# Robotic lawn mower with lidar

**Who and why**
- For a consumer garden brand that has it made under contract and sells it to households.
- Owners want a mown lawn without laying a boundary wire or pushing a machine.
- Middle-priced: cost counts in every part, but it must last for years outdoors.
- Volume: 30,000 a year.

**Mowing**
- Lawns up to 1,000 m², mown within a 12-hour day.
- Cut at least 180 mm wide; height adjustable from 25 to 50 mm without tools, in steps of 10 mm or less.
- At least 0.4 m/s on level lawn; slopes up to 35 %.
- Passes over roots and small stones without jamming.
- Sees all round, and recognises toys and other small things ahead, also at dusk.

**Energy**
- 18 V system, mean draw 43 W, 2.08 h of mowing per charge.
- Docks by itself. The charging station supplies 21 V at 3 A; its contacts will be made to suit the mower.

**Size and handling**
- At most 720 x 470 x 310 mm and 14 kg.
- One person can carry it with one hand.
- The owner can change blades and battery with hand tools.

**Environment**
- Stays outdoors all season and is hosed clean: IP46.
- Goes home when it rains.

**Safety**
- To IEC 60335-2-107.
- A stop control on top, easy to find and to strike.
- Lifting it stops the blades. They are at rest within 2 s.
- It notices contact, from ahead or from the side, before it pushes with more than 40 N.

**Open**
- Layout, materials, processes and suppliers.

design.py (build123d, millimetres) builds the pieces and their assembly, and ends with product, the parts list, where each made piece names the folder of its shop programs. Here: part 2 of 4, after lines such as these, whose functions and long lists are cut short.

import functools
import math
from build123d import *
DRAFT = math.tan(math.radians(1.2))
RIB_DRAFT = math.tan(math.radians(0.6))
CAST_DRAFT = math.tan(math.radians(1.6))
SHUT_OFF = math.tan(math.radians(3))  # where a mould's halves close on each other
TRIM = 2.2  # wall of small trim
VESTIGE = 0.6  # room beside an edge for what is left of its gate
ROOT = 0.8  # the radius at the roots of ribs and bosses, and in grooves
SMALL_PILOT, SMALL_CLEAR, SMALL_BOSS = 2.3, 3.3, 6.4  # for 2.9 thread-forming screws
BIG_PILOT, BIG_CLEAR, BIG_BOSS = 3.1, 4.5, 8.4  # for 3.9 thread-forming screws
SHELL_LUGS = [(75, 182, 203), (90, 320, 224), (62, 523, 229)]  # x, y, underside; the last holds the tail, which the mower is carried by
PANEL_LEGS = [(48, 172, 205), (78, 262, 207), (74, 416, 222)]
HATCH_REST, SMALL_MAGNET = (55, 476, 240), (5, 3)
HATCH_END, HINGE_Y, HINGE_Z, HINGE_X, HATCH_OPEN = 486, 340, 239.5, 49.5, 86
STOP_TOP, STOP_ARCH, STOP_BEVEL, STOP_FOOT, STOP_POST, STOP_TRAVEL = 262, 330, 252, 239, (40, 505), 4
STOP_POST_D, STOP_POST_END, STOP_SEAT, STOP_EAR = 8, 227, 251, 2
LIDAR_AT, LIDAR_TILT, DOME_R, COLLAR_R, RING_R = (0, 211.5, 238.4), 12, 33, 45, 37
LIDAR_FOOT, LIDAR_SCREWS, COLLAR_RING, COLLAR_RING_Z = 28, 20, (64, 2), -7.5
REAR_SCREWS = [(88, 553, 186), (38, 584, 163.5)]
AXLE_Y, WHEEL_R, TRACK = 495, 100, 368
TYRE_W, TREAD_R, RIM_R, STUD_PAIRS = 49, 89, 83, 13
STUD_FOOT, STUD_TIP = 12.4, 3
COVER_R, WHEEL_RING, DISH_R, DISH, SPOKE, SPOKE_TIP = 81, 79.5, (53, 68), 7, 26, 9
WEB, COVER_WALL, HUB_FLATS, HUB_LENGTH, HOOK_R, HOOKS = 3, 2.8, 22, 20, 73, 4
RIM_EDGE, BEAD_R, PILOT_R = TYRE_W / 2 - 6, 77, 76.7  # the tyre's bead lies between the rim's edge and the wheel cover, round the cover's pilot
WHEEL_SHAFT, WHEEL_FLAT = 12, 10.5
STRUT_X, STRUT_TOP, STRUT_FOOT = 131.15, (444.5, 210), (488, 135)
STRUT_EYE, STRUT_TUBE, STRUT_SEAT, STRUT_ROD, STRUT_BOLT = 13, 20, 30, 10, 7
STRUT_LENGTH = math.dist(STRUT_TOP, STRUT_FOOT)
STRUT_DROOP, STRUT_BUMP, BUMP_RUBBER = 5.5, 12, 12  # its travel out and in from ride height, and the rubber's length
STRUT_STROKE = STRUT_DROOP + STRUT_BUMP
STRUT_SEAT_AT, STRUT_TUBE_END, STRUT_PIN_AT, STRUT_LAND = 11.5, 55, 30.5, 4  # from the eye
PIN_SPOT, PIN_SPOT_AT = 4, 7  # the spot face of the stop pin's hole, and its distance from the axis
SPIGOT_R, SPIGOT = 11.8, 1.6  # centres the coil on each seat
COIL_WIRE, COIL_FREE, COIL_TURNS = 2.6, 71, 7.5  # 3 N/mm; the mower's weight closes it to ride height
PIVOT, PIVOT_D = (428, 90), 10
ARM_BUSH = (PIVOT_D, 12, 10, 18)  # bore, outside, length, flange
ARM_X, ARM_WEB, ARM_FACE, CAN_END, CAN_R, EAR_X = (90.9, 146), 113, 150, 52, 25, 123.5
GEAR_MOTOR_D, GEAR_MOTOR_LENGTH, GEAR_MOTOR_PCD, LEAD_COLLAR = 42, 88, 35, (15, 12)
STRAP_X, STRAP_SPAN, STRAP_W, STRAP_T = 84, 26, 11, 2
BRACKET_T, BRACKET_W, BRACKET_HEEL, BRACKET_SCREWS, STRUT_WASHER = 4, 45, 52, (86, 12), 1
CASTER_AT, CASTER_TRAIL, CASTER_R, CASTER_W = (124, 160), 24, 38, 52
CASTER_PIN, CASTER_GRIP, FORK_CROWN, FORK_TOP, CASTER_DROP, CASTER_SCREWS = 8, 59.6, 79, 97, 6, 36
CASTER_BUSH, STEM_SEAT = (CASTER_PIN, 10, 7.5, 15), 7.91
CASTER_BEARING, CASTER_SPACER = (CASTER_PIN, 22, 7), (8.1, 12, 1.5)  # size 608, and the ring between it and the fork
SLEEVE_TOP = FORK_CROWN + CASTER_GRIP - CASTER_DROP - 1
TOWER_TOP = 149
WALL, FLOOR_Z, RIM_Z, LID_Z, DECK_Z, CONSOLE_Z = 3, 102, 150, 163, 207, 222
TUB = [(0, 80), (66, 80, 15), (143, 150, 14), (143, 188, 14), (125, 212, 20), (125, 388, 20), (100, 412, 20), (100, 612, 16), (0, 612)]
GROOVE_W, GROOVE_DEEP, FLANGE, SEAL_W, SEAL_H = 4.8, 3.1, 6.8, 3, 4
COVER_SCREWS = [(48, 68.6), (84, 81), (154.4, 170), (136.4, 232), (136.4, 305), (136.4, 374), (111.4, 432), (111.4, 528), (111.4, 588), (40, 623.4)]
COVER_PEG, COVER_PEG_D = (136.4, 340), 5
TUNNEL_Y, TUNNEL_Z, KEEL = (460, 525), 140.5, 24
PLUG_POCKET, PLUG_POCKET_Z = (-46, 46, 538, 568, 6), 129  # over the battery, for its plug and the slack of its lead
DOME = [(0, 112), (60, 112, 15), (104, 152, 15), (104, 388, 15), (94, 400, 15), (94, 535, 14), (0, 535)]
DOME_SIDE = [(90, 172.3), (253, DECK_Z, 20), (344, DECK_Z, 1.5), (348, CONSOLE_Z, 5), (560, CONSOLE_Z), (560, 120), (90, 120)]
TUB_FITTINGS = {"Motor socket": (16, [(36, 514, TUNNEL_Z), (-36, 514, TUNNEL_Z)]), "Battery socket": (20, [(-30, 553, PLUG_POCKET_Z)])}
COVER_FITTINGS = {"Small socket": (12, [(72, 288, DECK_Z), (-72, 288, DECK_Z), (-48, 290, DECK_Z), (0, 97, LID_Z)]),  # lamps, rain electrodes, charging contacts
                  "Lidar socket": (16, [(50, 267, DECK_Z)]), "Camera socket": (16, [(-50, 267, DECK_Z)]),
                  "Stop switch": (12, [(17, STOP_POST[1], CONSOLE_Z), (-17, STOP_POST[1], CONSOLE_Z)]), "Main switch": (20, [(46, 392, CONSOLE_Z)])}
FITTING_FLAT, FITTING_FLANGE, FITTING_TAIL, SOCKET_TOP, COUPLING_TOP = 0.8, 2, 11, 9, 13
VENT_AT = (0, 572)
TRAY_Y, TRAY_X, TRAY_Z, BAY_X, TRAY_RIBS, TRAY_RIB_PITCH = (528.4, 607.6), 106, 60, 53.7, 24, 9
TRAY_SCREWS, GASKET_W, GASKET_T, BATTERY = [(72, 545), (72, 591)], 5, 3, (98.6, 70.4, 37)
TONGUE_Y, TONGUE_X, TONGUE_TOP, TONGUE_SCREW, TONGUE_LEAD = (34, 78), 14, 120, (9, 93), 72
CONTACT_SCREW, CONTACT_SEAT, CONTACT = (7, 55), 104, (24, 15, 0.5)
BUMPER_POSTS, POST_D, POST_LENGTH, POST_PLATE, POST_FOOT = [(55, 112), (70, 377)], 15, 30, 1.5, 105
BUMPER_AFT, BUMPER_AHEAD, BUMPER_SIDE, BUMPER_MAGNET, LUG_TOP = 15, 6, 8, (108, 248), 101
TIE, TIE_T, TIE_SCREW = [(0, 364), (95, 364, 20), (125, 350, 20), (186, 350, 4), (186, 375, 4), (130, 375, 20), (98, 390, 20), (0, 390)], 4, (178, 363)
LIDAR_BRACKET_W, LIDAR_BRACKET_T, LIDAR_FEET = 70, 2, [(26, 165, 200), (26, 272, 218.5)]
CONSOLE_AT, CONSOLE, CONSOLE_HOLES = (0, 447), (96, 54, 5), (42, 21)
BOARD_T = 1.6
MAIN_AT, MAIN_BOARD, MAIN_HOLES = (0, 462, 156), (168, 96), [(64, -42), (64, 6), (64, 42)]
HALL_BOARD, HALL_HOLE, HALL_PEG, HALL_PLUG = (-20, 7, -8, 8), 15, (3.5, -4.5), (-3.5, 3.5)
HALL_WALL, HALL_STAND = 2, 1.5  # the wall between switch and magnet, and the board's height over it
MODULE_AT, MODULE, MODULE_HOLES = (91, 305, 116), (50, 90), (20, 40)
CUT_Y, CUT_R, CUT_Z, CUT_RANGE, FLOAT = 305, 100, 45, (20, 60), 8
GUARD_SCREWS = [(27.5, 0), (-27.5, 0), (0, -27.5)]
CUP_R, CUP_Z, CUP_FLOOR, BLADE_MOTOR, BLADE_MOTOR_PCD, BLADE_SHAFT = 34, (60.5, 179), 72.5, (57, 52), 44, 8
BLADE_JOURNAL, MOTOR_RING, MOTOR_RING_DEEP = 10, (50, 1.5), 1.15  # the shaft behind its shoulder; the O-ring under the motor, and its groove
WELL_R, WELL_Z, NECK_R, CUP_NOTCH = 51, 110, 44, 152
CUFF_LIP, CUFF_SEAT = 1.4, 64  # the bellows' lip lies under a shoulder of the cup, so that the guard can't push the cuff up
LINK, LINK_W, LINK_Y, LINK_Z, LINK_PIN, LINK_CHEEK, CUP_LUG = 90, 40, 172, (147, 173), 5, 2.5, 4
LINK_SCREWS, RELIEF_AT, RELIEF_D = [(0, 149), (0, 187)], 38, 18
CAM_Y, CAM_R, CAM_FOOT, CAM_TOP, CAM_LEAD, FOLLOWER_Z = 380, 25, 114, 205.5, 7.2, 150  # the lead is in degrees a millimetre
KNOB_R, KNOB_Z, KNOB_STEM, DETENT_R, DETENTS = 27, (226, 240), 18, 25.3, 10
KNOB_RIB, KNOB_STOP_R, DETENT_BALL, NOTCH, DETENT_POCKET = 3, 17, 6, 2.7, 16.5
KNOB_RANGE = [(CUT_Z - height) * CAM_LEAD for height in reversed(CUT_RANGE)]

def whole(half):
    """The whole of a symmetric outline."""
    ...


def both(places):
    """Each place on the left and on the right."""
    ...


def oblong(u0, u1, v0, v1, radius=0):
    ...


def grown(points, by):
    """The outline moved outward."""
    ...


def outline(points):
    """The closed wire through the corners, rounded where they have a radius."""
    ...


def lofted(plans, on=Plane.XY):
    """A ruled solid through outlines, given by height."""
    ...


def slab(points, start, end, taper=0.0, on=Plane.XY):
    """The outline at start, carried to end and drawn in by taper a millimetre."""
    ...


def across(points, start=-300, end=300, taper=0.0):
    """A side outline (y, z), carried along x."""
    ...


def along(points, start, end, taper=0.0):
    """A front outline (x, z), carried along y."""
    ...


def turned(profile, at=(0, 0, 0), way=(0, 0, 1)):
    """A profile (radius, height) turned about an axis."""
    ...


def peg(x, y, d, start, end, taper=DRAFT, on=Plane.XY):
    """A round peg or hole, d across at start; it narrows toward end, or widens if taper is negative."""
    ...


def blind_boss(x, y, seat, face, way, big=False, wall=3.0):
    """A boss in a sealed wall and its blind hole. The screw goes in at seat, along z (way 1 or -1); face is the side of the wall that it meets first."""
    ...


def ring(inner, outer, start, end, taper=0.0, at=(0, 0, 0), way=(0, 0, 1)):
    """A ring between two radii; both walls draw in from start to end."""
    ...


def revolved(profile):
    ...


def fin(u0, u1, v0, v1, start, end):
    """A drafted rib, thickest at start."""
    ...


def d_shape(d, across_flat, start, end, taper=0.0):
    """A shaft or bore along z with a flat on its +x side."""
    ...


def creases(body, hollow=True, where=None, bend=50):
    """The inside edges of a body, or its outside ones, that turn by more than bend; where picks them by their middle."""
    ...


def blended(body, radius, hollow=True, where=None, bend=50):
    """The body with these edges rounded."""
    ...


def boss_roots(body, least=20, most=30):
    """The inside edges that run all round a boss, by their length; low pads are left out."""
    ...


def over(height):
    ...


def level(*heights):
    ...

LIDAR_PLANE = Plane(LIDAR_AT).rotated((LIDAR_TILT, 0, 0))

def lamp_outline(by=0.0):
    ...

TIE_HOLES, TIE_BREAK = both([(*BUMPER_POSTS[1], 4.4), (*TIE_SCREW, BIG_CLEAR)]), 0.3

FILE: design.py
def make_bumper_tie():
    """It closes the skirt's U, and bears on the tub when the mower is lifted by the skirt"""
    with BuildPart() as tie:
        add(slab(whole(TIE), 0, TIE_T))
        chamfer(creases(tie.part, False), TIE_BREAK)
        add([peg(x, y, d, 0, TIE_T, 0) for x, y, d in TIE_HOLES], mode=Mode.SUBTRACT)
    return tie.part


# ======== Wheels (axis along z, the outer face up, the tyre's middle at z = 0) ========

def stud(at, foot, height, tip):
    """A stud on the tread's +x side, from its foot (across, round) to its tip."""
    root = Plane((TREAD_R - 1, 0, at), x_dir=(0, 0, 1), z_dir=(1, 0, 0))
    return lofted({0: oblong(-foot[0] / 2, foot[0] / 2, -foot[1] / 2, foot[1] / 2, 3.5), height + 1: oblong(-tip[0] / 2, tip[0] / 2, -tip[1] / 2, tip[1] / 2, 1)}, root)


def tyre_key(out, play=0.0):
    return fin(RIM_R - 2.6, RIM_R + out, -1.5 - play, 1.5 + play, -TYRE_W / 2 - play, RIM_EDGE)


def make_tyre():
    half, high = TYRE_W / 2, WHEEL_R - TREAD_R
    three = [stud(0, (15, STUD_FOOT), high - 3, (9, 5)), *(stud(at, (11, STUD_FOOT), high, (4, STUD_TIP)) for at in (15, -15))]
    horned = stud(0, (33, STUD_FOOT), high, (23, STUD_TIP)) - along([(TREAD_R + 4.5, -5.5), (WHEEL_R + 1, -8), (WHEEL_R + 1, 8), (TREAD_R + 4.5, 5.5)], -9, 9)
    with BuildPart() as tyre:
        add(turned([(RIM_R - 1.7, -half), (TREAD_R - 1, -half, 2), (TREAD_R, 0, 200), (TREAD_R - 1, half, 3), (COVER_R + 0.3, half), (COVER_R + 0.3, half - 3.3),
                    (BEAD_R, half - 3.3, 0.5), (BEAD_R, RIM_EDGE, 0.5), (RIM_R - 2.2, RIM_EDGE)]))  # 2 % under the rim's size
        with PolarLocations(0, STUD_PAIRS, 180):
            add([*three, horned.rotate(Axis.Z, 180 / STUD_PAIRS)])
        with PolarLocations(0, 6 * STUD_PAIRS):
            add(tyre_key(3.2, 0.1), mode=Mode.SUBTRACT)  # flutes soften the tread, and take the rim's keys
    return tyre.part


def hexagon(flats):
    return [(flats / math.sqrt(3) * math.cos(math.radians(a)), flats / math.sqrt(3) * math.sin(math.radians(a)), 1) for a in range(0, 360, 60)]


def make_rim():
    half = TYRE_W / 2
    with BuildPart() as rim:
        add(turned([(3.3, 0), (RIM_R - 3.4, 0, WEB / 2), (RIM_R - 3.1, RIM_EDGE), (RIM_R - 0.5, RIM_EDGE), (RIM_R, -half, ROOT), (RIM_R + 3, -half), (RIM_R + 2.9, -half - 2), (RIM_R - 1, -half - 6),
                    (RIM_R - 3, -half - 6), (RIM_R - 3.4, -WEB, WEB / 2), (3.3, -WEB)]))
        add(slab(hexagon(HUB_FLATS + 6.4), -WEB + 1, -WEB - HUB_LENGTH, RIB_DRAFT))
        add(ring(CAN_R + 2, CAN_R + 4.6, -WEB + 1, -36, RIB_DRAFT))  # keeps grass off the shaft seal
        fillet(creases(rim.part, where=level(-WEB)), WEB / 2)
        with PolarLocations(0, 3 * HOOKS, 15):
            add(fin(HUB_FLATS / 2 + 2.2, RIM_R - 2, -1.1, 1.1, -WEB + 1, -20))
            add(fin(PILOT_R, RIM_R - 2, -1.1, 1.1, -1, RIM_EDGE))  # centres the wheel cover
        with PolarLocations(0, 2 * STUD_PAIRS):
            add(tyre_key(2))
        add(slab(hexagon(HUB_FLATS + 0.4), 0.8 - WEB - HUB_LENGTH, -1 - WEB - HUB_LENGTH, -1), mode=Mode.SUBTRACT)  # lead-in
        add([slab(hexagon(HUB_FLATS + 0.1), -WEB, -30, -0.009), peg(0, 0, 6.6, 1, -WEB - 1, 0)], mode=Mode.SUBTRACT)
        with PolarLocations(0, HOOKS):
            add(slab(oblong(HOOK_R - 5, HOOK_R + 0.1, -5.5, 5.5), -WEB - 1, 1), mode=Mode.SUBTRACT)
    return rim.part


def make_wheel_hub():
    with BuildPart() as hub:
        add(slab(hexagon(HUB_FLATS), -WEB - HUB_LENGTH, -WEB))
        add(d_shape(WHEEL_SHAFT + 0.1, WHEEL_FLAT + 0.1, -30, 0), mode=Mode.SUBTRACT)
    return hub.part


def dish_outline(radius, spoke, corner):
    """The dish's edge: a circle, less the spoke."""
    with BuildSketch() as dish:
        Circle(radius)
        add(Face(outline(grown([(-SPOKE_TIP, -SPOKE / 2, 12), (95, -SPOKE / 2 - 4), (95, SPOKE / 2 + 4), (-SPOKE_TIP, SPOKE / 2, 12)], spoke))), mode=Mode.SUBTRACT)
        fillet(dish.vertices().sort_by(Axis.X)[-2:], corner)
    return dish.face().outer_wire()


@functools.cache
def cover_body(sunk=0.0):
    """The dished face with its raised spoke."""
    top = TYRE_W / 2 - 0.5 - sunk
    drum = peg(0, 0, 2 * (COVER_R + 10 * sunk), top, top - 14 - 10 * sunk, 0)
    edges = [dish_outline(radius + sunk / 4, spoke - sunk / 1.8, corner).translate((0, 0, z)) for radius, spoke, corner, z in ((DISH_R[0], 4.3, 7, top - DISH), (DISH_R[1] + 0.2, 0, 9, top + 0.1))]
    return drum - Solid.make_loft(edges, ruled=True)


def make_wheel_cover():
    top = TYRE_W / 2 - 0.5
    hook = along([(HOOK_R - 2.3, top - 1), (HOOK_R, top - 1), (HOOK_R - 0.2, -WEB - 0.05), (HOOK_R + 0.8, -WEB - 0.05), (HOOK_R + 0.8, -WEB - 0.8), (HOOK_R - 0.8, -WEB - 4), (HOOK_R - 1.9, -WEB - 4)], -9, 9)
    pilot = ring(PILOT_R - COVER_WALL / 2, PILOT_R, top - 2, top - 8, DRAFT) - [slab(oblong(0, 99, -9, 9), 0, 30).rotate(Axis.Z, 360 * k / HOOKS) for k in range(HOOKS)]
    with BuildPart() as cover:
        add(blended(cover_body(), ROOT, bend=20) - blended(cover_body(COVER_WALL), COVER_WALL / 2, False, lambda at: math.hypot(at.X, at.Y) < COVER_R, 30))
        add([ring(WHEEL_RING - 1.5, COVER_R + 1, top - 1.2, top + 1), ring(DISH_R[1] + 5, DISH_R[1] + 5.8, top - 0.4, top + 1)], mode=Mode.SUBTRACT)
        add(slab(oblong(COVER_R - VESTIGE, COVER_R + 1, -20, 20), 0, top), mode=Mode.SUBTRACT)  # the gate is sunk in this flat
        add(pilot)
        fillet(creases(cover.part, where=lambda at: level(top - COVER_WALL)(at) and DISH_R[1] < math.hypot(at.X, at.Y) < PILOT_R - 1), ROOT)
        with PolarLocations(0, HOOKS):
            add(hook & fin(60, 90, -5, 5, top, -10))
    return cover.part


def make_wheel_ring():
    with BuildPart() as trim:
        with BuildSketch(Plane.XY.offset(TYRE_W / 2 - 1.7)):
            Circle(WHEEL_RING + 1.4)
            Circle(WHEEL_RING - 1.4, mode=Mode.SUBTRACT)
        extrude(amount=1.5)
    return trim.part


# ======== Suspension ========

def bolt_circle(diameter, count=4, start=45):
    return [(diameter / 2 * math.cos(math.radians(start + 360 * k / count)), diameter / 2 * math.sin(math.radians(start + 360 * k / count))) for k in range(count)]


def strip(a, b, width):
    """The outline of a rib from a to b."""
    side = Vector(b[1] - a[1], a[0] - b[0]).normalized() * width / 2
    return [(p[0] + way * side.X, p[1] + way * side.Y) for p, way in ((a, 1), (b, 1), (b, -1), (a, -1))]


@functools.cache
def make_left_arm():
    """The hub reaches in to the tub's saddle, which sets arm and shaft sideways."""
    inner, outer = ARM_WEB, ARM_X[1]
    (py, pz), (ey, ez), axle = PIVOT, STRUT_FOOT, (AXLE_Y, WHEEL_R)
    top, bottom = ((py + 1, pz + 7.2), (AXLE_Y - 11, WHEEL_R + 20.6)), ((py + 1, pz - 7.2), (AXLE_Y - 6, WHEEL_R - 22.6))
    with BuildPart() as arm:
        add(turned([(0, CAN_END), (CAN_R - 0.6, CAN_END), (CAN_R, inner), (CAN_R - 0.4, ARM_FACE), (12.9, ARM_FACE), (12.8, ARM_FACE + 7.4), (0, ARM_FACE + 7.4)], (0, *axle), (1, 0, 0)))
        add(across([top[0], top[1], (ey - 3, ez), (ey + 3, ez), axle, bottom[1], bottom[0]], inner, inner + WALL))
        add([*(peg(py, pz, 18.4, inner, end, RIB_DRAFT, Plane.YZ).rotate(Axis((0, py, pz), (1, 0, 0)), 180) for end in ARM_X), peg(ey, ez, 13, inner, EAR_X, RIB_DRAFT, Plane.YZ)])
        add([across(strip(*line, 3.2), inner, end, RIB_DRAFT) for line, end in ((top, outer - 2), (bottom, outer - 2), ((PIVOT, axle), outer - 2), ((STRUT_FOOT, axle), EAR_X - 1))])
        fillet(creases(arm.part, where=lambda at: inner + 1 < at.X < outer - 4 and at.Y < AXLE_Y - 10 and at.Z < WHEEL_R + 18), ROOT)  # the pockets between the ribs
        add([peg(*axle, GEAR_MOTOR_D + 0.5, ARM_FACE - WALL, CAN_END - 1, -0.009, Plane.YZ), peg(*axle, 19.2, ARM_FACE - 5, ARM_FACE + 1, 0, Plane.YZ), peg(*axle, 22, ARM_FACE, ARM_FACE + 9, 0, Plane.YZ),
             peg(*axle, 22, ARM_FACE + 6.4, ARM_FACE + 9, -0.4, Plane.YZ),
             peg(py, pz, ARM_BUSH[1], *ARM_X, 0, Plane.YZ), peg(ey, ez, 6, EAR_X, EAR_X - 9.3, 0, Plane.YZ),
             *(peg(AXLE_Y + u, WHEEL_R + v, 4.4, ARM_FACE - 5, ARM_FACE + 1, 0, Plane.YZ) for u, v in bolt_circle(GEAR_MOTOR_PCD))], mode=Mode.SUBTRACT)
    return arm.part


def make_right_arm():
    return mirror(make_left_arm(), Plane.YZ)


def make_motor_cap():
    """A rubber bung; its bead seals in the arm's can, and its bore, which passes the plug, on the collar of the motor's lead."""
    bore = LEAD_COLLAR[0] / 2 - 0.5
    mouth = GEAR_MOTOR_D / 2 + 0.25 + 0.009 * (ARM_FACE - WALL - CAN_END)
    with BuildPart() as cap:
        with BuildSketch(Plane.XZ):
            Polygon((bore, -2.8), (CAN_R - 0.6, -2.8), (CAN_R - 0.6, 0), (mouth + 0.5, 0), (mouth + 0.4, 4), (mouth - 0.6, 5.5), (mouth - 2.2, 5.5), (mouth - 2.3, 0),
                    (bore + 2.4, 0), (bore + 2.3, 3), (bore + 0.8, 3), (bore, 2), align=None)
        revolve()
    return cap.part


PIVOT_GROOVE_AT = ARM_X[1] + 1.1  # the E-clips stand just clear of the outer bushes' flanges
PIVOT_GROOVE = (8, 1.05)  # DIN 6799 8
PIVOT_END, PIVOT_CHAMFER, PIVOT_PLAY = ARM_X[1] + 5, 0.8, 0.05


def make_pivot_shaft():
    with BuildPart() as shaft:
        Cylinder((PIVOT_D - PIVOT_PLAY) / 2, 2 * PIVOT_END)
        chamfer(shaft.edges().filter_by(GeomType.CIRCLE), PIVOT_CHAMFER)
        add([ring(PIVOT_GROOVE[0] / 2, PIVOT_D, side * PIVOT_GROOVE_AT, side * (PIVOT_GROOVE_AT + PIVOT_GROOVE[1])) for side in (1, -1)], mode=Mode.SUBTRACT)
    return shaft.part


def make_pivot_strap():
    with BuildPart() as strap:
        with BuildSketch():
            RectangleRounded(STRAP_W, STRAP_SPAN + STRAP_W, 4)
            with GridLocations(0, STRAP_SPAN, 1, 2):
                Circle(BIG_CLEAR / 2, mode=Mode.SUBTRACT)
        extrude(amount=STRAP_T)
    return strap.part


def strut_body_profile():
    """Radius and distance from the eye, from the top down."""
    seat = STRUT_SEAT_AT
    return [(STRUT_EYE / 2 - 1, -7), (STRUT_EYE / 2, -6), (STRUT_EYE / 2, seat - 2.5), (STRUT_SEAT / 2 - 0.5, seat - 2.5), (STRUT_SEAT / 2 - 0.5, seat),
            (SPIGOT_R, seat), (SPIGOT_R, seat + SPIGOT), (STRUT_TUBE / 2, seat + SPIGOT), (STRUT_TUBE / 2, STRUT_TUBE_END - 0.6), (STRUT_TUBE / 2 - 0.6, STRUT_TUBE_END)]


STRUT_BORE_END = STRUT_PIN_AT - 1.5 - STRUT_LAND - STRUT_STROKE - 1.5


def make_strut_body():
    with BuildPart() as body:
        with BuildSketch(Plane.XZ):
            Polygon((0, -7), *strut_body_profile(), (STRUT_ROD / 2 + 0.4, STRUT_TUBE_END), (STRUT_ROD / 2, STRUT_TUBE_END - 0.4), (STRUT_ROD / 2, STRUT_BORE_END), (0, STRUT_BORE_END), align=None)
        revolve()
        add([peg(0, 0, STRUT_BOLT + 0.1, -20, 20, 0, Plane.YZ), peg(STRUT_ROD / 2, STRUT_PIN_AT, 3, -20, 20, 0, Plane.YZ)], mode=Mode.SUBTRACT)
        add(peg(STRUT_ROD / 2, STRUT_PIN_AT, PIN_SPOT, PIN_SPOT_AT, 20, 0, Plane.YZ), mode=Mode.SUBTRACT)  # the drill starts on this spot face
    return body.part


def strut_rod_profile():
    """Radius and distance from the eye, from the foot up; the stop pin runs in the neck."""
    seat, rod = STRUT_SEAT_AT, STRUT_ROD / 2 - 0.04
    land = round(STRUT_LENGTH + STRUT_DROOP - STRUT_PIN_AT + 1.5, 2)
    neck = land - 3 - STRUT_STROKE
    return [(STRUT_EYE / 2 - 1, -7), (STRUT_EYE / 2, -6), (STRUT_EYE / 2, seat - 2.5), (STRUT_SEAT / 2 - 0.5, seat - 2.5), (STRUT_SEAT / 2 - 0.5, seat), (SPIGOT_R, seat),
            (SPIGOT_R, seat + SPIGOT), (rod, seat + SPIGOT), (rod, neck), (3.3, neck), (3.3, land), (rod, land), (rod, land + STRUT_LAND - 0.6), (rod - 0.6, land + STRUT_LAND)]


def make_strut_rod():
    profile = strut_rod_profile()
    with BuildPart() as rod:
        with BuildSketch(Plane.XZ):
            Polygon((0, -7), *profile, (0, profile[-1][1]), align=None)
        revolve()
        add(peg(0, 0, STRUT_BOLT + 0.1, -20, 20, 0, Plane.YZ), mode=Mode.SUBTRACT)
    return rod.part


def make_bump_rubber():
    """It sits on the rod's spring seat, and takes the tube's end over the last 5 of the stroke"""
    bore, outside = STRUT_ROD / 2 - 0.2, STRUT_TUBE / 2 - 0.5
    return revolved([(bore + 0.15, 0), (outside, 0), (outside - 0.2, BUMP_RUBBER - 3), (outside - 1.5, BUMP_RUBBER), (bore, BUMP_RUBBER)])


def arm_angle(shortened):
    """The swing of the arm that shortens its strut by so much."""
    reach, crank = math.dist(PIVOT, STRUT_TOP), math.dist(PIVOT, STRUT_FOOT)
    opening = lambda length: math.degrees(math.acos((reach ** 2 + crank ** 2 - length ** 2) / (2 * reach * crank)))
    return round(opening(STRUT_LENGTH) - opening(STRUT_LENGTH - shortened), 1)


def headed(profile, socket=None):
    """A headed pin or bolt from its profile; socket is (across flats, depth), in the top."""
    with BuildPart() as pin:
        with BuildSketch(Plane.XZ):
            Polygon((0, profile[0][1]), *profile, (0, profile[-1][1]), align=None)
        revolve()
        if socket:
            with BuildSketch(Plane.XY.offset(profile[-1][1])):
                RegularPolygon(socket[0] / 2, 6, major_radius=False)
            extrude(amount=-socket[1], mode=Mode.SUBTRACT)
    return pin.part


def shoulder_bolt(thread, length, shoulder, grip, head, height):
    """From the tip up; the shoulder seats at z = 0, over the thread's relief."""
    neck, relief = 0.39 * thread, thread / 4
    return [(thread / 2 - 0.5, -length), (thread / 2, -length + 0.5), (thread / 2, -relief), (neck, -relief), (neck, 0), (shoulder / 2, 0),
            (shoulder / 2, grip), (head / 2, grip), (head / 2, grip + height - 0.6), (head / 2 - 0.6, grip + height)]

STRUT_BOLT_SIZES, STRUT_BOLT_SOCKET = (5, 8.5, STRUT_BOLT, STRUT_EYE + 0.3, 11, 4), (4, 2.6)


def make_strut_bolt():
    return headed(shoulder_bolt(*STRUT_BOLT_SIZES), STRUT_BOLT_SOCKET)


def coil(outer, wire, length):
    with BuildPart() as spring:
        with BuildSketch():
            Circle(outer / 2)
            Circle(outer / 2 - wire, mode=Mode.SUBTRACT)
        extrude(amount=length)
    return spring.part


# Springs: outside diameter, wire, fitted length, free length, active coils
SUSPENSION_SPRING = (STRUT_SEAT, COIL_WIRE, round(STRUT_LENGTH - 2 * STRUT_SEAT_AT, 2), COIL_FREE, COIL_TURNS)
RELIEF_SPRING = (RELIEF_D, 1.1, LINK_Z[0] - 1.25 - FLOOR_Z - WALL, 62, 11)
STOP_SPRING = (16, 1, STOP_SEAT - CONSOLE_Z, 37, 6)
DETENT_Z = KNOB_Z[0] + NOTCH - DETENT_BALL / math.sqrt(2) - 0.01  # the ball's centre, in a notch
DETENT_SPRING = (5.6, 0.7, round(DETENT_Z - 2.2 - KNOB_Z[0] + DETENT_POCKET, 2), 17.5, 8)  # 10 N in a notch


def make_suspension_spring():
    return coil(*SUSPENSION_SPRING[:3])


def make_relief_spring():
    return coil(*RELIEF_SPRING[:3])


def make_stop_spring():
    return coil(*STOP_SPRING[:3])


def make_detent_spring():
    return coil(*DETENT_SPRING[:3])


def folded(path, thickness, radius):
    """The section of a strip that lies to the left of the path, bent to an inside radius."""
    ways = [Vector(b[0] - a[0], b[1] - a[1]).normalized() for a, b in zip(path, path[1:])]
    near, far = [], []
    for point, way_in, way_out in zip(path, [ways[0], *ways], [*ways, ways[-1]]):
        turn = way_in.cross(way_out).Z
        shift = Vector(-way_in.Y - way_out.Y, way_in.X + way_out.X) * (thickness / (1 + way_in.dot(way_out)))
        radii = (0, 0) if abs(turn) < 1e-6 else (radius + thickness, radius) if turn > 0 else (radius, radius + thickness)
        near.append((*point, radii[0]))
        far.append((point[0] + shift.X, point[1] + shift.Y, radii[1]))
    return near + far[::-1]


BRACKET_DROP, BRACKET_EYE, CLINCH_HOLE = CONSOLE_Z - STRUT_TOP[1], 8.5, 6.4
BRACKET_LEG = [(BRACKET_W / 2, -BRACKET_T - 1), (BRACKET_EYE, -BRACKET_T - 5), (BRACKET_EYE, -BRACKET_DROP - BRACKET_EYE, 8)]


def make_strut_bracket():
    """The foot's underside lies on z = 0; the strut's eye is at y = 0."""
    inside, half = EAR_X - BRACKET_T, BRACKET_W / 2
    with BuildPart() as bracket:
        add(along(folded([(BRACKET_HEEL, 0), (inside, 0), (inside, -30)], BRACKET_T, BRACKET_T), -half, half))
        add(across(whole([(half, BRACKET_T + 2), *BRACKET_LEG])), mode=Mode.INTERSECT)
        add([peg(0, -BRACKET_DROP, CLINCH_HOLE, 110, 130, 0, Plane.YZ), *(peg(BRACKET_SCREWS[0], side * BRACKET_SCREWS[1], BIG_CLEAR, -1, 5, 0) for side in (1, -1))], mode=Mode.SUBTRACT)
    return bracket.part


# ======== Casters (the swivel axis at the origin) ========

CASTER_FACE = CASTER_W / 2 - 1.1
CASTER_SHOULDER = CASTER_FACE - CASTER_BEARING[2]


def make_caster_half():
    """The joint lies on z = 0; two pegs and two sockets set it on its twin."""
    half, seat = CASTER_W / 2, CASTER_BEARING[1] / 2 - 0.04
    with BuildPart() as wheel:
        add(turned([(seat - 0.9, 0), (seat + 1.4, 0), (seat + 2.6, half - 3.6), (CASTER_R - 5.4, half - 3.6, 7), (CASTER_R - 3.2, 0), (CASTER_R, 0), (CASTER_R - 2.2, half - 0.6, 10),
                    (22, half - 0.6), (21.5, CASTER_FACE), (seat + 0.5, CASTER_FACE), (seat + 0.04, CASTER_FACE - 0.5), (seat, CASTER_SHOULDER + 2.9), (seat, CASTER_SHOULDER), (seat - 1.2, CASTER_SHOULDER)]))
        with PolarLocations(0, 4):
            add(along([(seat + 1, 1), (CASTER_R - 2, 1), (CASTER_R - 4, half - 2.4, 8), (seat + 1, half - 2.4)], -2, 2) & fin(0, 50, -0.9, 0.9, half - 2, 0))
        with PolarLocations(CASTER_R - 1.6, 2, 45):
            Cylinder(0.75, 3)
        with PolarLocations(CASTER_R - 1.6, 2, 135):
            Cylinder(0.8, 3.6, mode=Mode.SUBTRACT)
    return wheel.part


def make_caster_fork():
    inside, crown = CASTER_W / 2 + 0.4, FORK_CROWN
    outside = CASTER_GRIP / 2 - 0.2
    side = [(-12.8, crown + WALL), (-13, crown - 3), (-12.5, crown - 10, 10), (CASTER_TRAIL - 8, CASTER_R - 8, 8), (CASTER_TRAIL + 8, CASTER_R - 8, 7), (CASTER_TRAIL + 10, crown - 3), (CASTER_TRAIL + 9.8, crown + WALL)]
    with BuildPart() as fork:
        add(along([(outside - 0.1, CASTER_R - 9), (outside + 0.45, crown + WALL, 6), (-outside - 0.45, crown + WALL, 6), (0.1 - outside, CASTER_R - 9),
                   (-inside - 0.45, CASTER_R - 9), (-inside, crown, 3), (inside, crown, 3), (inside + 0.45, CASTER_R - 9)], -30, 40))
        add(across(side), mode=Mode.INTERSECT)
        add(peg(0, 0, 15, crown + 1, FORK_TOP, RIB_DRAFT))
        gusset = along([(6, crown + 1), (23, crown + 1), (23, crown + WALL + 1), (6, FORK_TOP - 2)], -9, 9) & fin(0, 40, -1.1, 1.1, crown, FORK_TOP)
        add([gusset.rotate(Axis.Z, angle) for angle in (0, 45, 90, 135, 180)])
        add([peg(0, 0, STEM_SEAT, crown - 1, FORK_TOP + 1, 0), peg(CASTER_TRAIL, CASTER_R, STEM_SEAT, 0, 40, 0, Plane.YZ), peg(CASTER_TRAIL, CASTER_R, CASTER_PIN + 0.1, 0, -40, 0, Plane.YZ)], mode=Mode.SUBTRACT)
    return fork.part


def clip_pin(d, grip, groove, width, head, height):
    """A headed pin with a groove for an E-clip, from the tip up; the head bears on z = 0."""
    end = -grip - width - 2.4
    return [(d / 2 - 0.6, end), (d / 2, end + 0.6), (d / 2, -grip - width), (groove / 2, -grip - width), (groove / 2, -grip), (d / 2, -grip), (d / 2, 0), (head / 2, 0), (head / 2, height - 0.5), (head / 2 - 0.5, height)]


CASTER_PIN_SIZES = (CASTER_PIN - 0.04, CASTER_GRIP, 7, 0.95, 12, 2.4)  # DIN 6799 7
CASTER_KNURL = 2.8  # under the pin's head; it bites into the fork
LINK_PIN_SIZES = (LINK_PIN - 0.04, LINK_W + 2 * LINK_CHEEK + 1, 4, 0.75, 8, 1.6)  # DIN 6799 4


def make_caster_pin():
    return headed(clip_pin(*CASTER_PIN_SIZES))


def make_link_pin():
    return headed(clip_pin(*LINK_PIN_SIZES))


SLEEVE_HOLES = bolt_circle(2 * CASTER_SCREWS, 6, 180)[:2]


def make_caster_sleeve():
    low = FORK_TOP + 1
    with BuildPart() as sleeve:
        add(slab(grown([(10.4, 6, 6), *((u, v, 0.5) for u, v in SLEEVE_HOLES)], 5.5), FLOOR_Z - WALL, FLOOR_Z))
        add([peg(0, 0, 21, FLOOR_Z - WALL, FLOOR_Z, 0), peg(0, 0, 17, FLOOR_Z - 1, SLEEVE_TOP, RIB_DRAFT), peg(0, 0, 16, FLOOR_Z - 2, low, RIB_DRAFT)])
        add([peg(0, 0, CASTER_BUSH[1], low, SLEEVE_TOP, 0), *(peg(u, v, BIG_CLEAR, 90, 110, 0) for u, v in SLEEVE_HOLES)], mode=Mode.SUBTRACT)
    return sleeve.part


# ======== Chassis ========

INSIDE_FLOOR = FLOOR_Z + WALL
TRAY_GASKET = oblong(-BAY_X - 1, BAY_X + 1, TRAY_Y[0] - 1, TRAY_Y[1] + 1, 8)
LIFT_BOSS = (CASTER_AT[0] - HALL_HOLE / math.sqrt(2), CASTER_AT[1] - HALL_HOLE / math.sqrt(2))
BUMP_BOSS = (BUMPER_MAGNET[0] - HALL_HOLE / math.sqrt(2), BUMPER_MAGNET[1] - HALL_HOLE / math.sqrt(2))
BUMP_SEAT, LIFT_SEAT, POST_TOP = FLOOR_Z + HALL_WALL + HALL_STAND, TOWER_TOP + HALL_STAND, POST_FOOT + POST_LENGTH
HALL_PLACES = [Pos(x, y, seat) * Rot(0, 0, angle) for at, seat in ((CASTER_AT, LIFT_SEAT), (BUMPER_MAGNET, BUMP_SEAT)) for (x, y), angle in zip(both([at]), (45, 135))]
SLEEVE_SCREWS = both([(CASTER_AT[0] + u, CASTER_AT[1] + v) for u, v in SLEEVE_HOLES])
STRAP_SCREWS, STRAP_SEAT = both([(STRAP_X, PIVOT[0] + side * STRAP_SPAN / 2) for side in (-1, 1)]), PIVOT[1] - PIVOT_D / 2 + 0.025
MAIN_SCREWS = both([(MAIN_AT[0] + u, MAIN_AT[1] + v) for u, v in MAIN_HOLES])
MODULE_SCREWS = both([(MODULE_AT[0] + a * MODULE_HOLES[0], MODULE_AT[1] + b * MODULE_HOLES[1]) for a in (-1, 1) for b in (-1, 1)])
CONSOLE_SCREWS = both([(CONSOLE_HOLES[0], CONSOLE_AT[1] + side * CONSOLE_HOLES[1]) for side in (-1, 1)])
STRIKER_SEAT = HATCH_REST[2] - 2.41  # the hatch's magnets lie on two screw heads
STRUT_SCREWS = both([(BRACKET_SCREWS[0], STRUT_TOP[0] + side * BRACKET_SCREWS[1]) for side in (-1, 1)])


@functools.cache
def tub_body(sunk=0.0):
    """The tub's outside, or with sunk its inside, less the tunnels, the well and the towers that stand up into it."""
    top, (front, rear) = RIM_Z - 6, TUNNEL_Y
    plan = grown(whole(TUB), -sunk)
    body = lofted({FLOOR_Z + sunk: grown(plan, -0.9), RIM_Z + sunk: grown(plan, 0.12)})
    tunnels = [slab(grown(oblong(side * KEEL, side * 140, front, rear, 6), sunk), TUNNEL_Z + sunk, FLOOR_Z - 5, -DRAFT) for side in (1, -1)]
    towers = [peg(x, y, 16.6 + 1.7 * sunk, TOWER_TOP - HALL_WALL * (1 - sunk / WALL), FLOOR_Z - 5, -RIB_DRAFT) for x, y in both([CASTER_AT])]
    posts = [peg(x, y, 4.2 + 1.6 * sunk, seat - 11.4 + sunk * 0.8, FLOOR_Z - 5, -RIB_DRAFT) for (x, y), seat in tall_posts()]
    well = peg(0, CUT_Y, 2 * (WELL_R + sunk), WELL_Z + sunk, FLOOR_Z - 5, -RIB_DRAFT)
    pocket = slab(grown(oblong(*PLUG_POCKET), sunk), PLUG_POCKET_Z + sunk, FLOOR_Z - 5, -DRAFT)
    rooms = [blended(room, (WALL + sunk) / 2, False, over(FLOOR_Z)) for room in (*tunnels, *towers, pocket, *(post_tower(x, y, sunk) for x, y in both(BUMPER_POSTS)))]
    body -= [*rooms, blended(well, 1 + sunk / 2, False, over(FLOOR_Z))]
    return (blended(body, 2 - sunk / 6, False, lambda at: at.Z < top) - posts).solid()


def post_tower(x, y, sunk=0.0):
    """The room that a bumper post leans in."""
    play = grown(oblong(x - BUMPER_SIDE, x + BUMPER_SIDE, y - BUMPER_AHEAD, y + BUMPER_AFT), POST_D / 2)
    return slab(grown([(u, v, POST_D / 2) for u, v, _ in play], sunk - RIB_DRAFT * (POST_LENGTH - POST_PLATE)), POST_TOP + sunk, FLOOR_Z - 5, -RIB_DRAFT)


def fitting_holes(fittings, way):
    """D-holes, which key the sockets and switches; way is the side of the wall that their flanges lie on."""
    return [Pos(*at) * d_shape(d + 0.2, d + 0.2 - FITTING_FLAT, way, -way * (WALL + 1)) for d, places in fittings.values() for at in places]


def toward_wall(x, y):
    """A frame at a place outside the tub's rim, with its x toward the wall."""
    _, near, _ = outline(whole(TUB)).distance_to_with_closest_points((x, y, 0))
    return Plane((x, y, 0), x_dir=near - Vector(x, y, 0), z_dir=(0, 0, 1)).location


LOBE_PLAN = [(-5.2, -5, 4), (6, -12), (6, 12), (-5.2, 5, 4)]  # of the flanges, round each screw and peg


def tall_posts():
    return [*((at, LIFT_SEAT) for at in both([LIFT_BOSS])), *((at, MAIN_AT[2]) for at in MAIN_SCREWS[:2])]


def hall_pegs():
    """Each Hall board's second support, which keeps it from turning on its screw."""
    return [place * turned([(0, -HALL_STAND - 0.5), (2.05, -HALL_STAND - 0.5), (2, 0), (1, 0), (0.95, 1.8), (0, 1.8)], (*HALL_PEG, 0)) for place in HALL_PLACES]


def tub_bosses():
    under = lambda places, seat: [blind_boss(x, y, seat, FLOOR_Z, 1, True) for x, y in places]
    return [*under(SLEEVE_SCREWS + [(u, CUT_Y + v) for u, v in RING_SCREWS] + both(TRAY_SCREWS + [TONGUE_SCREW]), FLOOR_Z), *under(STRAP_SCREWS, STRAP_SEAT),
            *((peg(x, y, 10, POST_TOP + 1, POST_TOP + 13.5, RIB_DRAFT), peg(x, y, 5, POST_TOP, POST_TOP + 11, 0)) for x, y in both(BUMPER_POSTS)),
            *(blind_boss(x, y, INSIDE_FLOOR, INSIDE_FLOOR, -1, True) for x, y in LINK_SCREWS),
            *(blind_boss(x, y, MODULE_AT[2], INSIDE_FLOOR, -1) for x, y in MODULE_SCREWS), *(blind_boss(x, y, BUMP_SEAT, INSIDE_FLOOR, -1) for x, y in both([BUMP_BOSS])),
            *(blind_boss(x, y, MAIN_AT[2], TUNNEL_Z + WALL, -1) for x, y in MAIN_SCREWS[2:]),
            *((peg(x, y, SMALL_BOSS, seat, seat - 10, -RIB_DRAFT), peg(x, y, SMALL_PILOT, seat, seat - 9, RIB_DRAFT)) for (x, y), seat in tall_posts()),
            *((peg(x, y, 9.8, RIM_Z, RIM_Z - 13.5, RIB_DRAFT), peg(x, y, BIG_PILOT, RIM_Z, RIM_Z - 11.2, RIB_DRAFT)) for x, y in both(COVER_SCREWS))]


def band(outer, inner, start, end, taper=0.0):
    """A band round the tub's outline, between two offsets."""
    return slab(grown(whole(TUB), outer), start, end, taper) - slab(grown(whole(TUB), inner), start, end, -taper)


def make_tub():
    bosses = tub_bosses()
    saddles = [fin(x + side * 2.5, x + side * STRAP_W / 2, PIVOT[0] - STRAP_SPAN / 2, PIVOT[0] + STRAP_SPAN / 2, FLOOR_Z + 1, STRAP_SEAT) for x in (STRAP_X, -STRAP_X) for side in (1, -1)]
    cam_seats = [fin(-a, a, CAM_Y - b, CAM_Y + b, INSIDE_FLOOR - 1, CAM_FOOT) for a, b in ((10, 1), (1, 8.5))]
    ribs = [(72, 74, 136, 362), (72, 74, 401, 459), (29, 31, 104, 246), (29, 31, 364, 458), (30, 122, 225, 227), (30, 53, 378, 380), (87, 122, 378, 380), (27, 96, 574, 576), (30, 100, 186, 188)]
    stiffeners = [fin(side * x0, side * x1, y0, y1, INSIDE_FLOOR - 1, INSIDE_FLOOR + 7) for x0, x1, y0, y1 in ribs for side in (1, -1)]
    gasket_lip = slab(grown(TRAY_GASKET, -GASKET_W), FLOOR_Z + 1, FLOOR_Z - 1.6) - slab(grown(TRAY_GASKET, -GASKET_W - 2), FLOOR_Z + 2, FLOOR_Z - 3)
    lobe = slab(LOBE_PLAN, RIM_Z, RIM_Z - WALL)
    gusset = along([(3, RIM_Z - 1), (3, RIM_Z - 13), (12.6, RIM_Z - 22), (12.6, RIM_Z - 1)], -3, 3) & fin(0, 20, -1.3, 1.3, RIM_Z, RIM_Z - 23)
    pegs = [turned([(0, RIM_Z - 1), (COVER_PEG_D / 2 + 0.05, RIM_Z - 1), (COVER_PEG_D / 2 - 0.05, RIM_Z + 4), (COVER_PEG_D / 2 - 1, RIM_Z + 6.5), (0, RIM_Z + 6.5)], (x, y, 0)) for x, y in both([COVER_PEG])]
    with BuildPart() as tub:
        add([tub_body(), band(FLANGE, -1, RIM_Z, RIM_Z - 6, RIB_DRAFT)])
        fillet(creases(tub.part, where=level(RIM_Z - 6)), 1.2)
        add(tub_body(WALL), mode=Mode.SUBTRACT)
        add(peg(0, CUT_Y, 2 * NECK_R + 6, WELL_Z + 1, FLOOR_Z + 0.5, RIB_DRAFT))
        fillet(creases(tub.part, where=level(WELL_Z)), 1)
        add([*(toward_wall(*at) * lobe for at in both([*COVER_SCREWS, COVER_PEG])), *(toward_wall(*at) * gusset for at in both(COVER_SCREWS))])
        add([*(body for body, _ in bosses), *saddles, *cam_seats, *stiffeners, gasket_lip, *hall_pegs(), *pegs])
        add([peg(0, CAM_Y, 10.6, INSIDE_FLOOR - 1, CAM_FOOT + 16, RIB_DRAFT),
             ring(5.2, RELIEF_D / 2 - 1.7, INSIDE_FLOOR - 1, INSIDE_FLOOR + 6, DRAFT, (0, LINK_Y + RELIEF_AT, 0))])
        add(blended(band(GROOVE_W + 0.1, 0.1, RIM_Z, RIM_Z - GROOVE_DEEP, RIB_DRAFT), ROOT, False, level(RIM_Z - GROOVE_DEEP)), mode=Mode.SUBTRACT)
        add([*(hole for _, hole in bosses), peg(0, CUT_Y, 2 * NECK_R, FLOOR_Z - 1, WELL_Z + 5, -RIB_DRAFT), peg(0, CAM_Y, 5.4, CAM_FOOT + 17, INSIDE_FLOOR, RIB_DRAFT),
             across([(PIVOT[0] - 5.2, STRAP_SEAT - 1), (PIVOT[0] + 5.2, STRAP_SEAT - 1), (PIVOT[0] + 4.95, PIVOT[1] + 4.975, 4.95), (PIVOT[0] - 4.95, PIVOT[1] + 4.975, 4.95)], -100, 100),
             *(peg(x, y, 6, FLOOR_Z + HALL_WALL, INSIDE_FLOOR + 1, -DRAFT) for x, y in both([BUMPER_MAGNET])), *fitting_holes(TUB_FITTINGS, -1)], mode=Mode.SUBTRACT)
        fillet(boss_roots(tub.part), ROOT)
    return tub.part


def make_seal():
    middle = GROOVE_W / 2 + 0.1
    with BuildPart() as seal:
        add(band(middle + SEAL_W / 2, middle - SEAL_W / 2, RIM_Z - GROOVE_DEEP, RIM_Z - GROOVE_DEEP + SEAL_H))
    return seal.part


@functools.cache
def lid_body(sunk=0.0):
    low = slab(grown(whole(TUB), -sunk), RIM_Z - sunk, LID_Z - sunk, DRAFT)
    high = slab(grown(whole(DOME), -sunk), RIM_Z + 1, CONSOLE_Z + 5, DRAFT) & across(grown(DOME_SIDE, -sunk))
    body = blended(low, WALL - sunk / 2, False, over(RIM_Z)) + blended(high, WALL - sunk / 2, False, over(LID_Z + 12))
    return blended(body, (WALL + sunk) / 2)


def lid_z(y):
    (y0, z0), (y1, z1, _) = DOME_SIDE[:2]
    return LID_Z if y > DOME[-1][1] else CONSOLE_Z if y > DOME_SIDE[3][0] else min(z0 + (y - y0) * (z1 - z0) / (y1 - y0), DECK_Z)


def make_chassis_cover():
    from_above = [*SHELL_LUGS, *REAR_SCREWS, *LIDAR_FEET]
    bosses = [*(blind_boss(x, y, z, lid_z(y), -1, True) for x, y, z in both(from_above)), *(blind_boss(x, y, CONSOLE_Z, CONSOLE_Z, -1, True) for x, y in STRUT_SCREWS),
              *(blind_boss(x, y, CONSOLE_Z, CONSOLE_Z, -1) for x, y in CONSOLE_SCREWS),
              *((peg(x, y, SMALL_BOSS + 1, z, lid_z(y) - 1.5, -RIB_DRAFT), peg(x, y, 3.4, z, lid_z(y), RIB_DRAFT)) for x, y, z in both(PANEL_LEGS[:1])),
              *(blind_boss(x, y, STRIKER_SEAT, CONSOLE_Z, -1) for x, y, _ in both([HATCH_REST])),
              *((peg(x, y, 12.6, CONSOLE_Z + 14, CONSOLE_Z - 1, -RIB_DRAFT), peg(x, y, STOP_POST_D + 0.6, STOP_POST_END - STOP_TRAVEL, CONSOLE_Z + 15, -RIB_DRAFT)
                 + slab(oblong(x - 1.5, x + 1.5, y, y + 8), STOP_POST_END - STOP_TRAVEL, CONSOLE_Z + 15, -RIB_DRAFT)) for x, y in both([STOP_POST])),  # the slit drains the guide
              (peg(0, CAM_Y + DETENT_R, 10.4, KNOB_Z[0] - 0.6, CONSOLE_Z - 1.5, -RIB_DRAFT) + peg(0, CAM_Y + DETENT_R, 10.2, KNOB_Z[0] - DETENT_POCKET - 2.2, CONSOLE_Z - 1.5, -RIB_DRAFT),
               peg(0, CAM_Y + DETENT_R, DETENT_BALL + 0.3, KNOB_Z[0], KNOB_Z[0] - DETENT_POCKET, 0.009)),
              (peg(0, CAM_Y, KNOB_STEM + 7.4, CONSOLE_Z - 1, CAM_TOP + 2.8, DRAFT), turned([(0, 200), (KNOB_STEM / 2 + 0.15, 200), (KNOB_STEM / 2 + 0.35, CONSOLE_Z - 2.7), (KNOB_STEM / 2 + 1.6, CONSOLE_Z - 2.7),
                                                                                             (KNOB_STEM / 2 + 1.6, CONSOLE_Z + 1), (0, CONSOLE_Z + 1)], (0, CAM_Y, 0)))]
    hinge = [(HINGE_Y - 3.8, DECK_Z - 1), (HINGE_Y - 3.3, HINGE_Z + 3.3, 3), (HINGE_Y + 3.8, HINGE_Z + 3.3, 3), (HINGE_Y + 17, CONSOLE_Z - 1), (HINGE_Y + 9, CONSOLE_Z - 1), (HINGE_Y + 5, DECK_Z - 1)]
    hinges = [across(hinge) & fin(x - 2.6, x + 2.6, 300, 400, DECK_Z - 2, 250) for x in (HINGE_X + 2.4, -HINGE_X - 2.4)]
    past = math.asin((5 + KNOB_RIB) / 2 / KNOB_STOP_R) + 0.002
    ends = [(KNOB_STOP_R * math.cos(a), CAM_Y + KNOB_STOP_R * math.sin(a)) for a in (math.radians(KNOB_RANGE[0]) - past, math.radians(KNOB_RANGE[1]) + past)]
    knob_stops = [*(peg(*at, 5, KNOB_Z[0] + 3, CONSOLE_Z - 1, -RIB_DRAFT) for at in ends), slab(strip(*ends, 2.6), KNOB_Z[0] + 3, CONSOLE_Z - 1, -RIB_DRAFT)]  # two posts, braced by a wall
    ticks = [slab(oblong(KNOB_R + 1.5, KNOB_R + 5, -0.5, 0.5), CONSOLE_Z - 0.4, CONSOLE_Z + 1).rotate(Axis.Z, KNOB_RANGE[0] + k * 360 / DETENTS).translate((0, CAM_Y, 0)) for k in range(DETENTS - 1)]
    ribs = [*(fin(-100, 100, y - 1, y + 1, CONSOLE_Z, CONSOLE_Z - 12) for y in (STRUT_SCREWS[0][1], STRUT_SCREWS[2][1], 482)),
            *(fin(side * 42, side * 110, y - 1, y + 1, DECK_Z, lid_z(y) - 11) for y in (205, 240, 305, 335) for side in (1, -1))]
    lobe = slab(LOBE_PLAN, RIM_Z, RIM_Z + WALL)
    gussets = [along([(-1, RIM_Z + 1), (-1, RIM_Z + WALL + 1), (12.6, LID_Z - WALL), (12.6, RIM_Z + 1)], -9, 9) & fin(-5, 20, v - 0.9, v + 0.9, RIM_Z, LID_Z) for v in (5.8, -5.8)]
    (x, y), bore = COVER_PEG, COVER_PEG_D + 0.15
    pilots = [peg(x, y, bore, RIM_Z - 1, RIM_Z + 5, 0), slab(oblong(-x - bore / 2 - 0.6, -x + bore / 2 + 0.6, y - bore / 2, y + bore / 2, bore / 2 - 0.1), RIM_Z - 1, RIM_Z + 5)]  # a hole and a slot
    with BuildPart() as cover:
        add([lid_body(), slab(grown(whole(TUB), FLANGE), RIM_Z, RIM_Z + WALL)])
        fillet(creases(cover.part, where=level(RIM_Z + WALL)), WALL / 2)
        add(lid_body(WALL), mode=Mode.SUBTRACT)
        add([rib & lid_body(WALL / 2) for rib in ribs])
        add([*(toward_wall(*at) * lobe for at in both([*COVER_SCREWS, COVER_PEG])), *(toward_wall(*at) * gusset for at in both(COVER_SCREWS) for gusset in gussets)])
        add([*(body for body, _ in bosses), *hinges, *knob_stops,
             fin(-12, 12, CUT_Y + CUP_R - 8, CUT_Y + CUP_R - 1, DECK_Z - 1, CUP_Z[1] + CUT_RANGE[1] + FLOAT - CUT_Z)])  # the deck floats up to this pad
        add([*(hole for _, hole in bosses), *ticks, peg(HINGE_Y, HINGE_Z, 2.97, -70, 70, 0, Plane.YZ), *(peg(x, y, BIG_CLEAR, RIM_Z - 1, RIM_Z + 5, 0) for x, y in both(COVER_SCREWS)),
             *pilots, *fitting_holes(COVER_FITTINGS, 1), peg(*VENT_AT, 6, LID_Z - 5, LID_Z + 1, 0),
             slab(oblong(-12, 12, CONSOLE_AT[1] - 5, CONSOLE_AT[1] + 5, 3), CONSOLE_Z - 5, CONSOLE_Z + 1)], mode=Mode.SUBTRACT)
        fillet(boss_roots(cover.part), ROOT)
    return cover.part


GASKET_SQUEEZE = 1
TRAY_TOP = FLOOR_Z - GASKET_T + GASKET_SQUEEZE


def make_battery_tray():
    front, rear = TRAY_Y
    rib = [(front + 24, TRAY_Z + 1), (front + 28, TRAY_Z - 2), (rear + 8, TRAY_Z - 2, 5), (rear + 9, TRAY_TOP), (rear - 1.5, TRAY_TOP), (rear - 2, TRAY_Z + 1)]
    ribs = [across(rib) & slab(oblong(x - 1.6, x + 1.6, 500, 640), TRAY_TOP, TRAY_Z - 3, 0.015) for x in ((k - (TRAY_RIBS - 1) / 2) * TRAY_RIB_PITCH for k in range(TRAY_RIBS))]
    rooms = [oblong(-BAY_X + WALL, BAY_X - WALL, front + WALL, rear - WALL, 1.9), *(oblong(side * BAY_X, side * (TRAY_X - WALL), front + WALL, rear - WALL, 3) for side in (1, -1))]
    with BuildPart() as tray:
        add(slab(oblong(-TRAY_X, TRAY_X, front, rear, 3), TRAY_TOP, TRAY_Z, DRAFT))
        add(ribs)
        add(along([(-6.5, TRAY_Z - 5), (6.5, TRAY_Z - 5), (6, TRAY_Z + 10, 5.5), (-6, TRAY_Z + 10, 5.5)], rear - 2.2, rear + 12) & across([(rear - 2.2, TRAY_Z - 5), (rear + 12, TRAY_Z - 5), (rear + 12, TRAY_Z + 12), (rear - 1.7, TRAY_Z + 12)]),
            mode=Mode.SUBTRACT)  # the arched notch in the middle
        add([slab(room, TRAY_TOP, TRAY_Z + WALL, CAST_DRAFT) for room in rooms], mode=Mode.SUBTRACT)
        add([peg(x, y, 14, FLOOR_Z, TRAY_Z + 1, -CAST_DRAFT) for x, y in both(TRAY_SCREWS)])
        add([*(peg(x, y, 8.6, FLOOR_Z - WALL, TRAY_Z - 5, -CAST_DRAFT) + peg(x, y, BIG_CLEAR, FLOOR_Z + 1, FLOOR_Z - 5, 0) for x, y in both(TRAY_SCREWS)),
             *(peg(x, front + 10, 4, TRAY_Z + 5, TRAY_Z - 5, 0) for x in (92, -92))], mode=Mode.SUBTRACT)  # screw wells, drains
    return tray.part


def make_tray_gasket():
    """Closed-cell EPDM sponge, soft enough not to bow the tub's floor between the screws"""
    with BuildPart() as gasket:
        add(slab(TRAY_GASKET, 0, GASKET_T) - slab(grown(TRAY_GASKET, -GASKET_W), -1, GASKET_T + 1))
    return gasket.part


def tongue_body(sunk=0.0):
    front, rear = TONGUE_Y
    plan = [(0, front), (TONGUE_X - 5, front, 3), (TONGUE_X, front + 8, 3), (TONGUE_X, rear, 3), (0, rear)]
    return slab(grown(whole(plan), -sunk), TONGUE_TOP - sunk, FLOOR_Z - WALL - sunk, -RIB_DRAFT)


def contact_notches(by=0.0):
    y, half = CONTACT_SCREW[1], CONTACT[0] / 2 + 0.2 + by
    return [slab(oblong(side * (TONGUE_X - TRIM - 0.5), side * 20, y - half, y + half), CONTACT_SEAT + 0.5 + by, FLOOR_Z - WALL - 1, -SHUT_OFF) for side in (1, -1)]


def make_charging_tongue():
    """The contacts lie on its flanks. Their feet are screwed inside, out of the rain, with a wall between the poles."""
    foot = FLOOR_Z - WALL
    with BuildPart() as tongue:
        add([tongue_body() - tongue_body(TRIM), fin(-0.9, 0.9, TONGUE_Y[0] + 1, TONGUE_LEAD - 4, TONGUE_TOP - 1, foot)])
        fillet(creases(tongue.part, where=level(TONGUE_TOP - TRIM)), ROOT)
        add(slab([(-TONGUE_X + 2, TONGUE_Y[1] - 1), (TONGUE_X - 2, TONGUE_Y[1] - 1), (TONGUE_X + 3, TONGUE_SCREW[1] + 7, 4), (-TONGUE_X - 3, TONGUE_SCREW[1] + 7, 4)], foot, FLOOR_Z))
        add([peg(u, v, SMALL_BOSS, CONTACT_SEAT, TONGUE_TOP - 1, -RIB_DRAFT) for u, v in both([CONTACT_SCREW])])
        add([*contact_notches(), *(peg(u, v, SMALL_PILOT, CONTACT_SEAT, CONTACT_SEAT + 10, RIB_DRAFT) for u, v in both([CONTACT_SCREW])), *(peg(u, v, BIG_CLEAR, 90, 110, 0) for u, v in both([TONGUE_SCREW])),
             peg(0, TONGUE_LEAD, 6.5, TONGUE_TOP - 3, TONGUE_TOP + 1, 0)], mode=Mode.SUBTRACT)
    return tongue.part


CONTACT_HEEL, CONTACT_BEND, CONTACT_R = -3.5, TONGUE_X + 0.5 - CONTACT_SCREW[0], 1


def make_charging_contact():
    """The screw hole is at the origin, on the underside."""
    length, drop, thickness = CONTACT
    with BuildPart() as contact:
        add(along(folded([(CONTACT_HEEL, 0), (CONTACT_BEND, 0), (CONTACT_BEND, -drop)], thickness, CONTACT_R), -length / 2, length / 2))
        add(peg(0, 0, SMALL_CLEAR, -1, 2, 0), mode=Mode.SUBTRACT)
    return contact.part

def lidar_bracket_path():
    """The bracket's underside, from the front foot to the rear one."""
    base = LIDAR_PLANE.from_local_coords((0, 0, -LIDAR_FOOT - LIDAR_BRACKET_T))
    (_, front, low), (_, rear, high) = LIDAR_FEET
    knee = lambda z: base.Y + (z - base.Z) / math.tan(math.radians(LIDAR_TILT))
    return [(front - 7, low), (knee(low), low), (knee(high), high), (rear + 7, high)]


LIDAR_BOLTS = [(a * LIDAR_SCREWS, b * LIDAR_SCREWS) for a in (1, -1) for b in (1, -1)]


def make_lidar_bracket():
    with BuildPart() as bracket:
        add(across(folded(lidar_bracket_path(), LIDAR_BRACKET_T, LIDAR_BRACKET_T), -LIDAR_BRACKET_W / 2, LIDAR_BRACKET_W / 2))
        add([*(peg(x, y, BIG_CLEAR, z - 1, z + 4, 0) for x, y, z in both(LIDAR_FEET)), *(peg(u, v, 3.4, -LIDAR_FOOT + 1, -LIDAR_FOOT - 4, 0, LIDAR_PLANE) for u, v in LIDAR_BOLTS)], mode=Mode.SUBTRACT)
    return bracket.part


ELECTRODE = [(1.1, -9), (1.5, -8.6), (1.5, 0), (2.4, 0), (2.4, 3.2), (1.8, 3.8)]


def make_rain_electrode():
    return headed(ELECTRODE)


def bare_board(corners, holes=()):
    with BuildPart() as board:
        add(slab(corners, 0, BOARD_T))
        for at in holes:
            with Locations(at):
                Hole(1.6)
    return board.part


def make_main_board():
    return bare_board(oblong(-MAIN_BOARD[0] / 2, MAIN_BOARD[0] / 2, -MAIN_BOARD[1] / 2, MAIN_BOARD[1] / 2), both(MAIN_HOLES))


def make_hall_board():
    """The switch is at the origin, on the underside."""
    with BuildPart() as board:
        add(bare_board(oblong(*HALL_BOARD), [(-HALL_HOLE, 0)]))
        with Locations(HALL_PEG):
            Hole(1.1)
    return board.part


def make_lamp_board():
    return bare_board(lamp_outline())


# ======== Cutter (the disc's axis at the origin, heights as drawn) ========

CUP_PIN_Y = LINK_Y + LINK - CUT_Y


def cup_notch(by=0.0):
    """The motor's cable leaves here."""
    return across(grown([(-4, CUP_NOTCH, 3.5), (4, CUP_NOTCH, 3.5), (5, CUP_Z[1] + 1), (-5, CUP_Z[1] + 1)], by), 20, 50)


def cup_lugs():
    high = CUP_Z[1]
    lug = [(CUP_PIN_Y + 22, LINK_Z[0] - 8.5), (CUP_PIN_Y - 9, LINK_Z[0] - 7.5, 5), (CUP_PIN_Y - 9.5, high), (CUP_PIN_Y + 22, high)]
    return [across(lug) & slab(oblong(side * (LINK_BRACKET_OUT - CUP_LUG), side * LINK_BRACKET_OUT, -70, 0), high, LINK_Z[0] - 23, 0.009) for side in (1, -1)]


def make_motor_cup():
    """The motor is screwed to its floor."""
    (low, high), seat = CUP_Z, CUP_FLOOR + WALL
    follower = along([(-1.9, FOLLOWER_Z, 1.85), (1.9, FOLLOWER_Z, 1.85), (2.2, high), (-2.2, high)], 20, 70) & fin(-9, 9, 20, CAM_Y - CUT_Y - 13, high, FOLLOWER_Z - 1)
    with BuildPart() as cup:
        add(peg(0, 0, 2 * CUP_R, low, high, -RIB_DRAFT))
        add([*cup_lugs(), follower])
        fillet(creases(cup.part), ROOT)
        add(ring(CUP_R - CUFF_LIP, CUP_R + 1, CUFF_SEAT, low - 1, -RIB_DRAFT), mode=Mode.SUBTRACT)
        add(blended(peg(0, 0, 2 * (CUP_R - WALL), low, CUP_FLOOR, RIB_DRAFT), WALL / 2, False, level(CUP_FLOOR)), mode=Mode.SUBTRACT)
        add([peg(u, v, BIG_BOSS, low, CUP_FLOOR + 1, -RIB_DRAFT) for u, v in GUARD_SCREWS])
        add([blended(peg(0, 0, 2 * (CUP_R - WALL) + 0.4, seat, high + 1, -RIB_DRAFT), WALL / 2, False, level(seat)), peg(0, 0, 20.2, CUP_FLOOR - 1, seat + 1, 0), *(peg(u, v, 4.4, CUP_FLOOR - 1, seat + 1, 0) for u, v in bolt_circle(BLADE_MOTOR_PCD)),
             *(peg(u, v, BIG_PILOT, low, CUP_FLOOR - 0.5, RIB_DRAFT) for u, v in GUARD_SCREWS), *(peg(CUP_PIN_Y, z, LINK_PIN, -40, 40, 0, Plane.YZ) for z in LINK_Z), cup_notch(),
             blended(ring(MOTOR_RING[0] / 2, MOTOR_RING[0] / 2 + 2.1, seat + 0.1, seat - MOTOR_RING_DEEP, DRAFT), 0.3, False, level(seat - MOTOR_RING_DEEP))], mode=Mode.SUBTRACT)
    return cup.part


LINK_EYES = {0: LINK_W / 2, LINK: LINK_W / 2 + LINK_CHEEK - CUP_LUG}  # half its width, at each pin
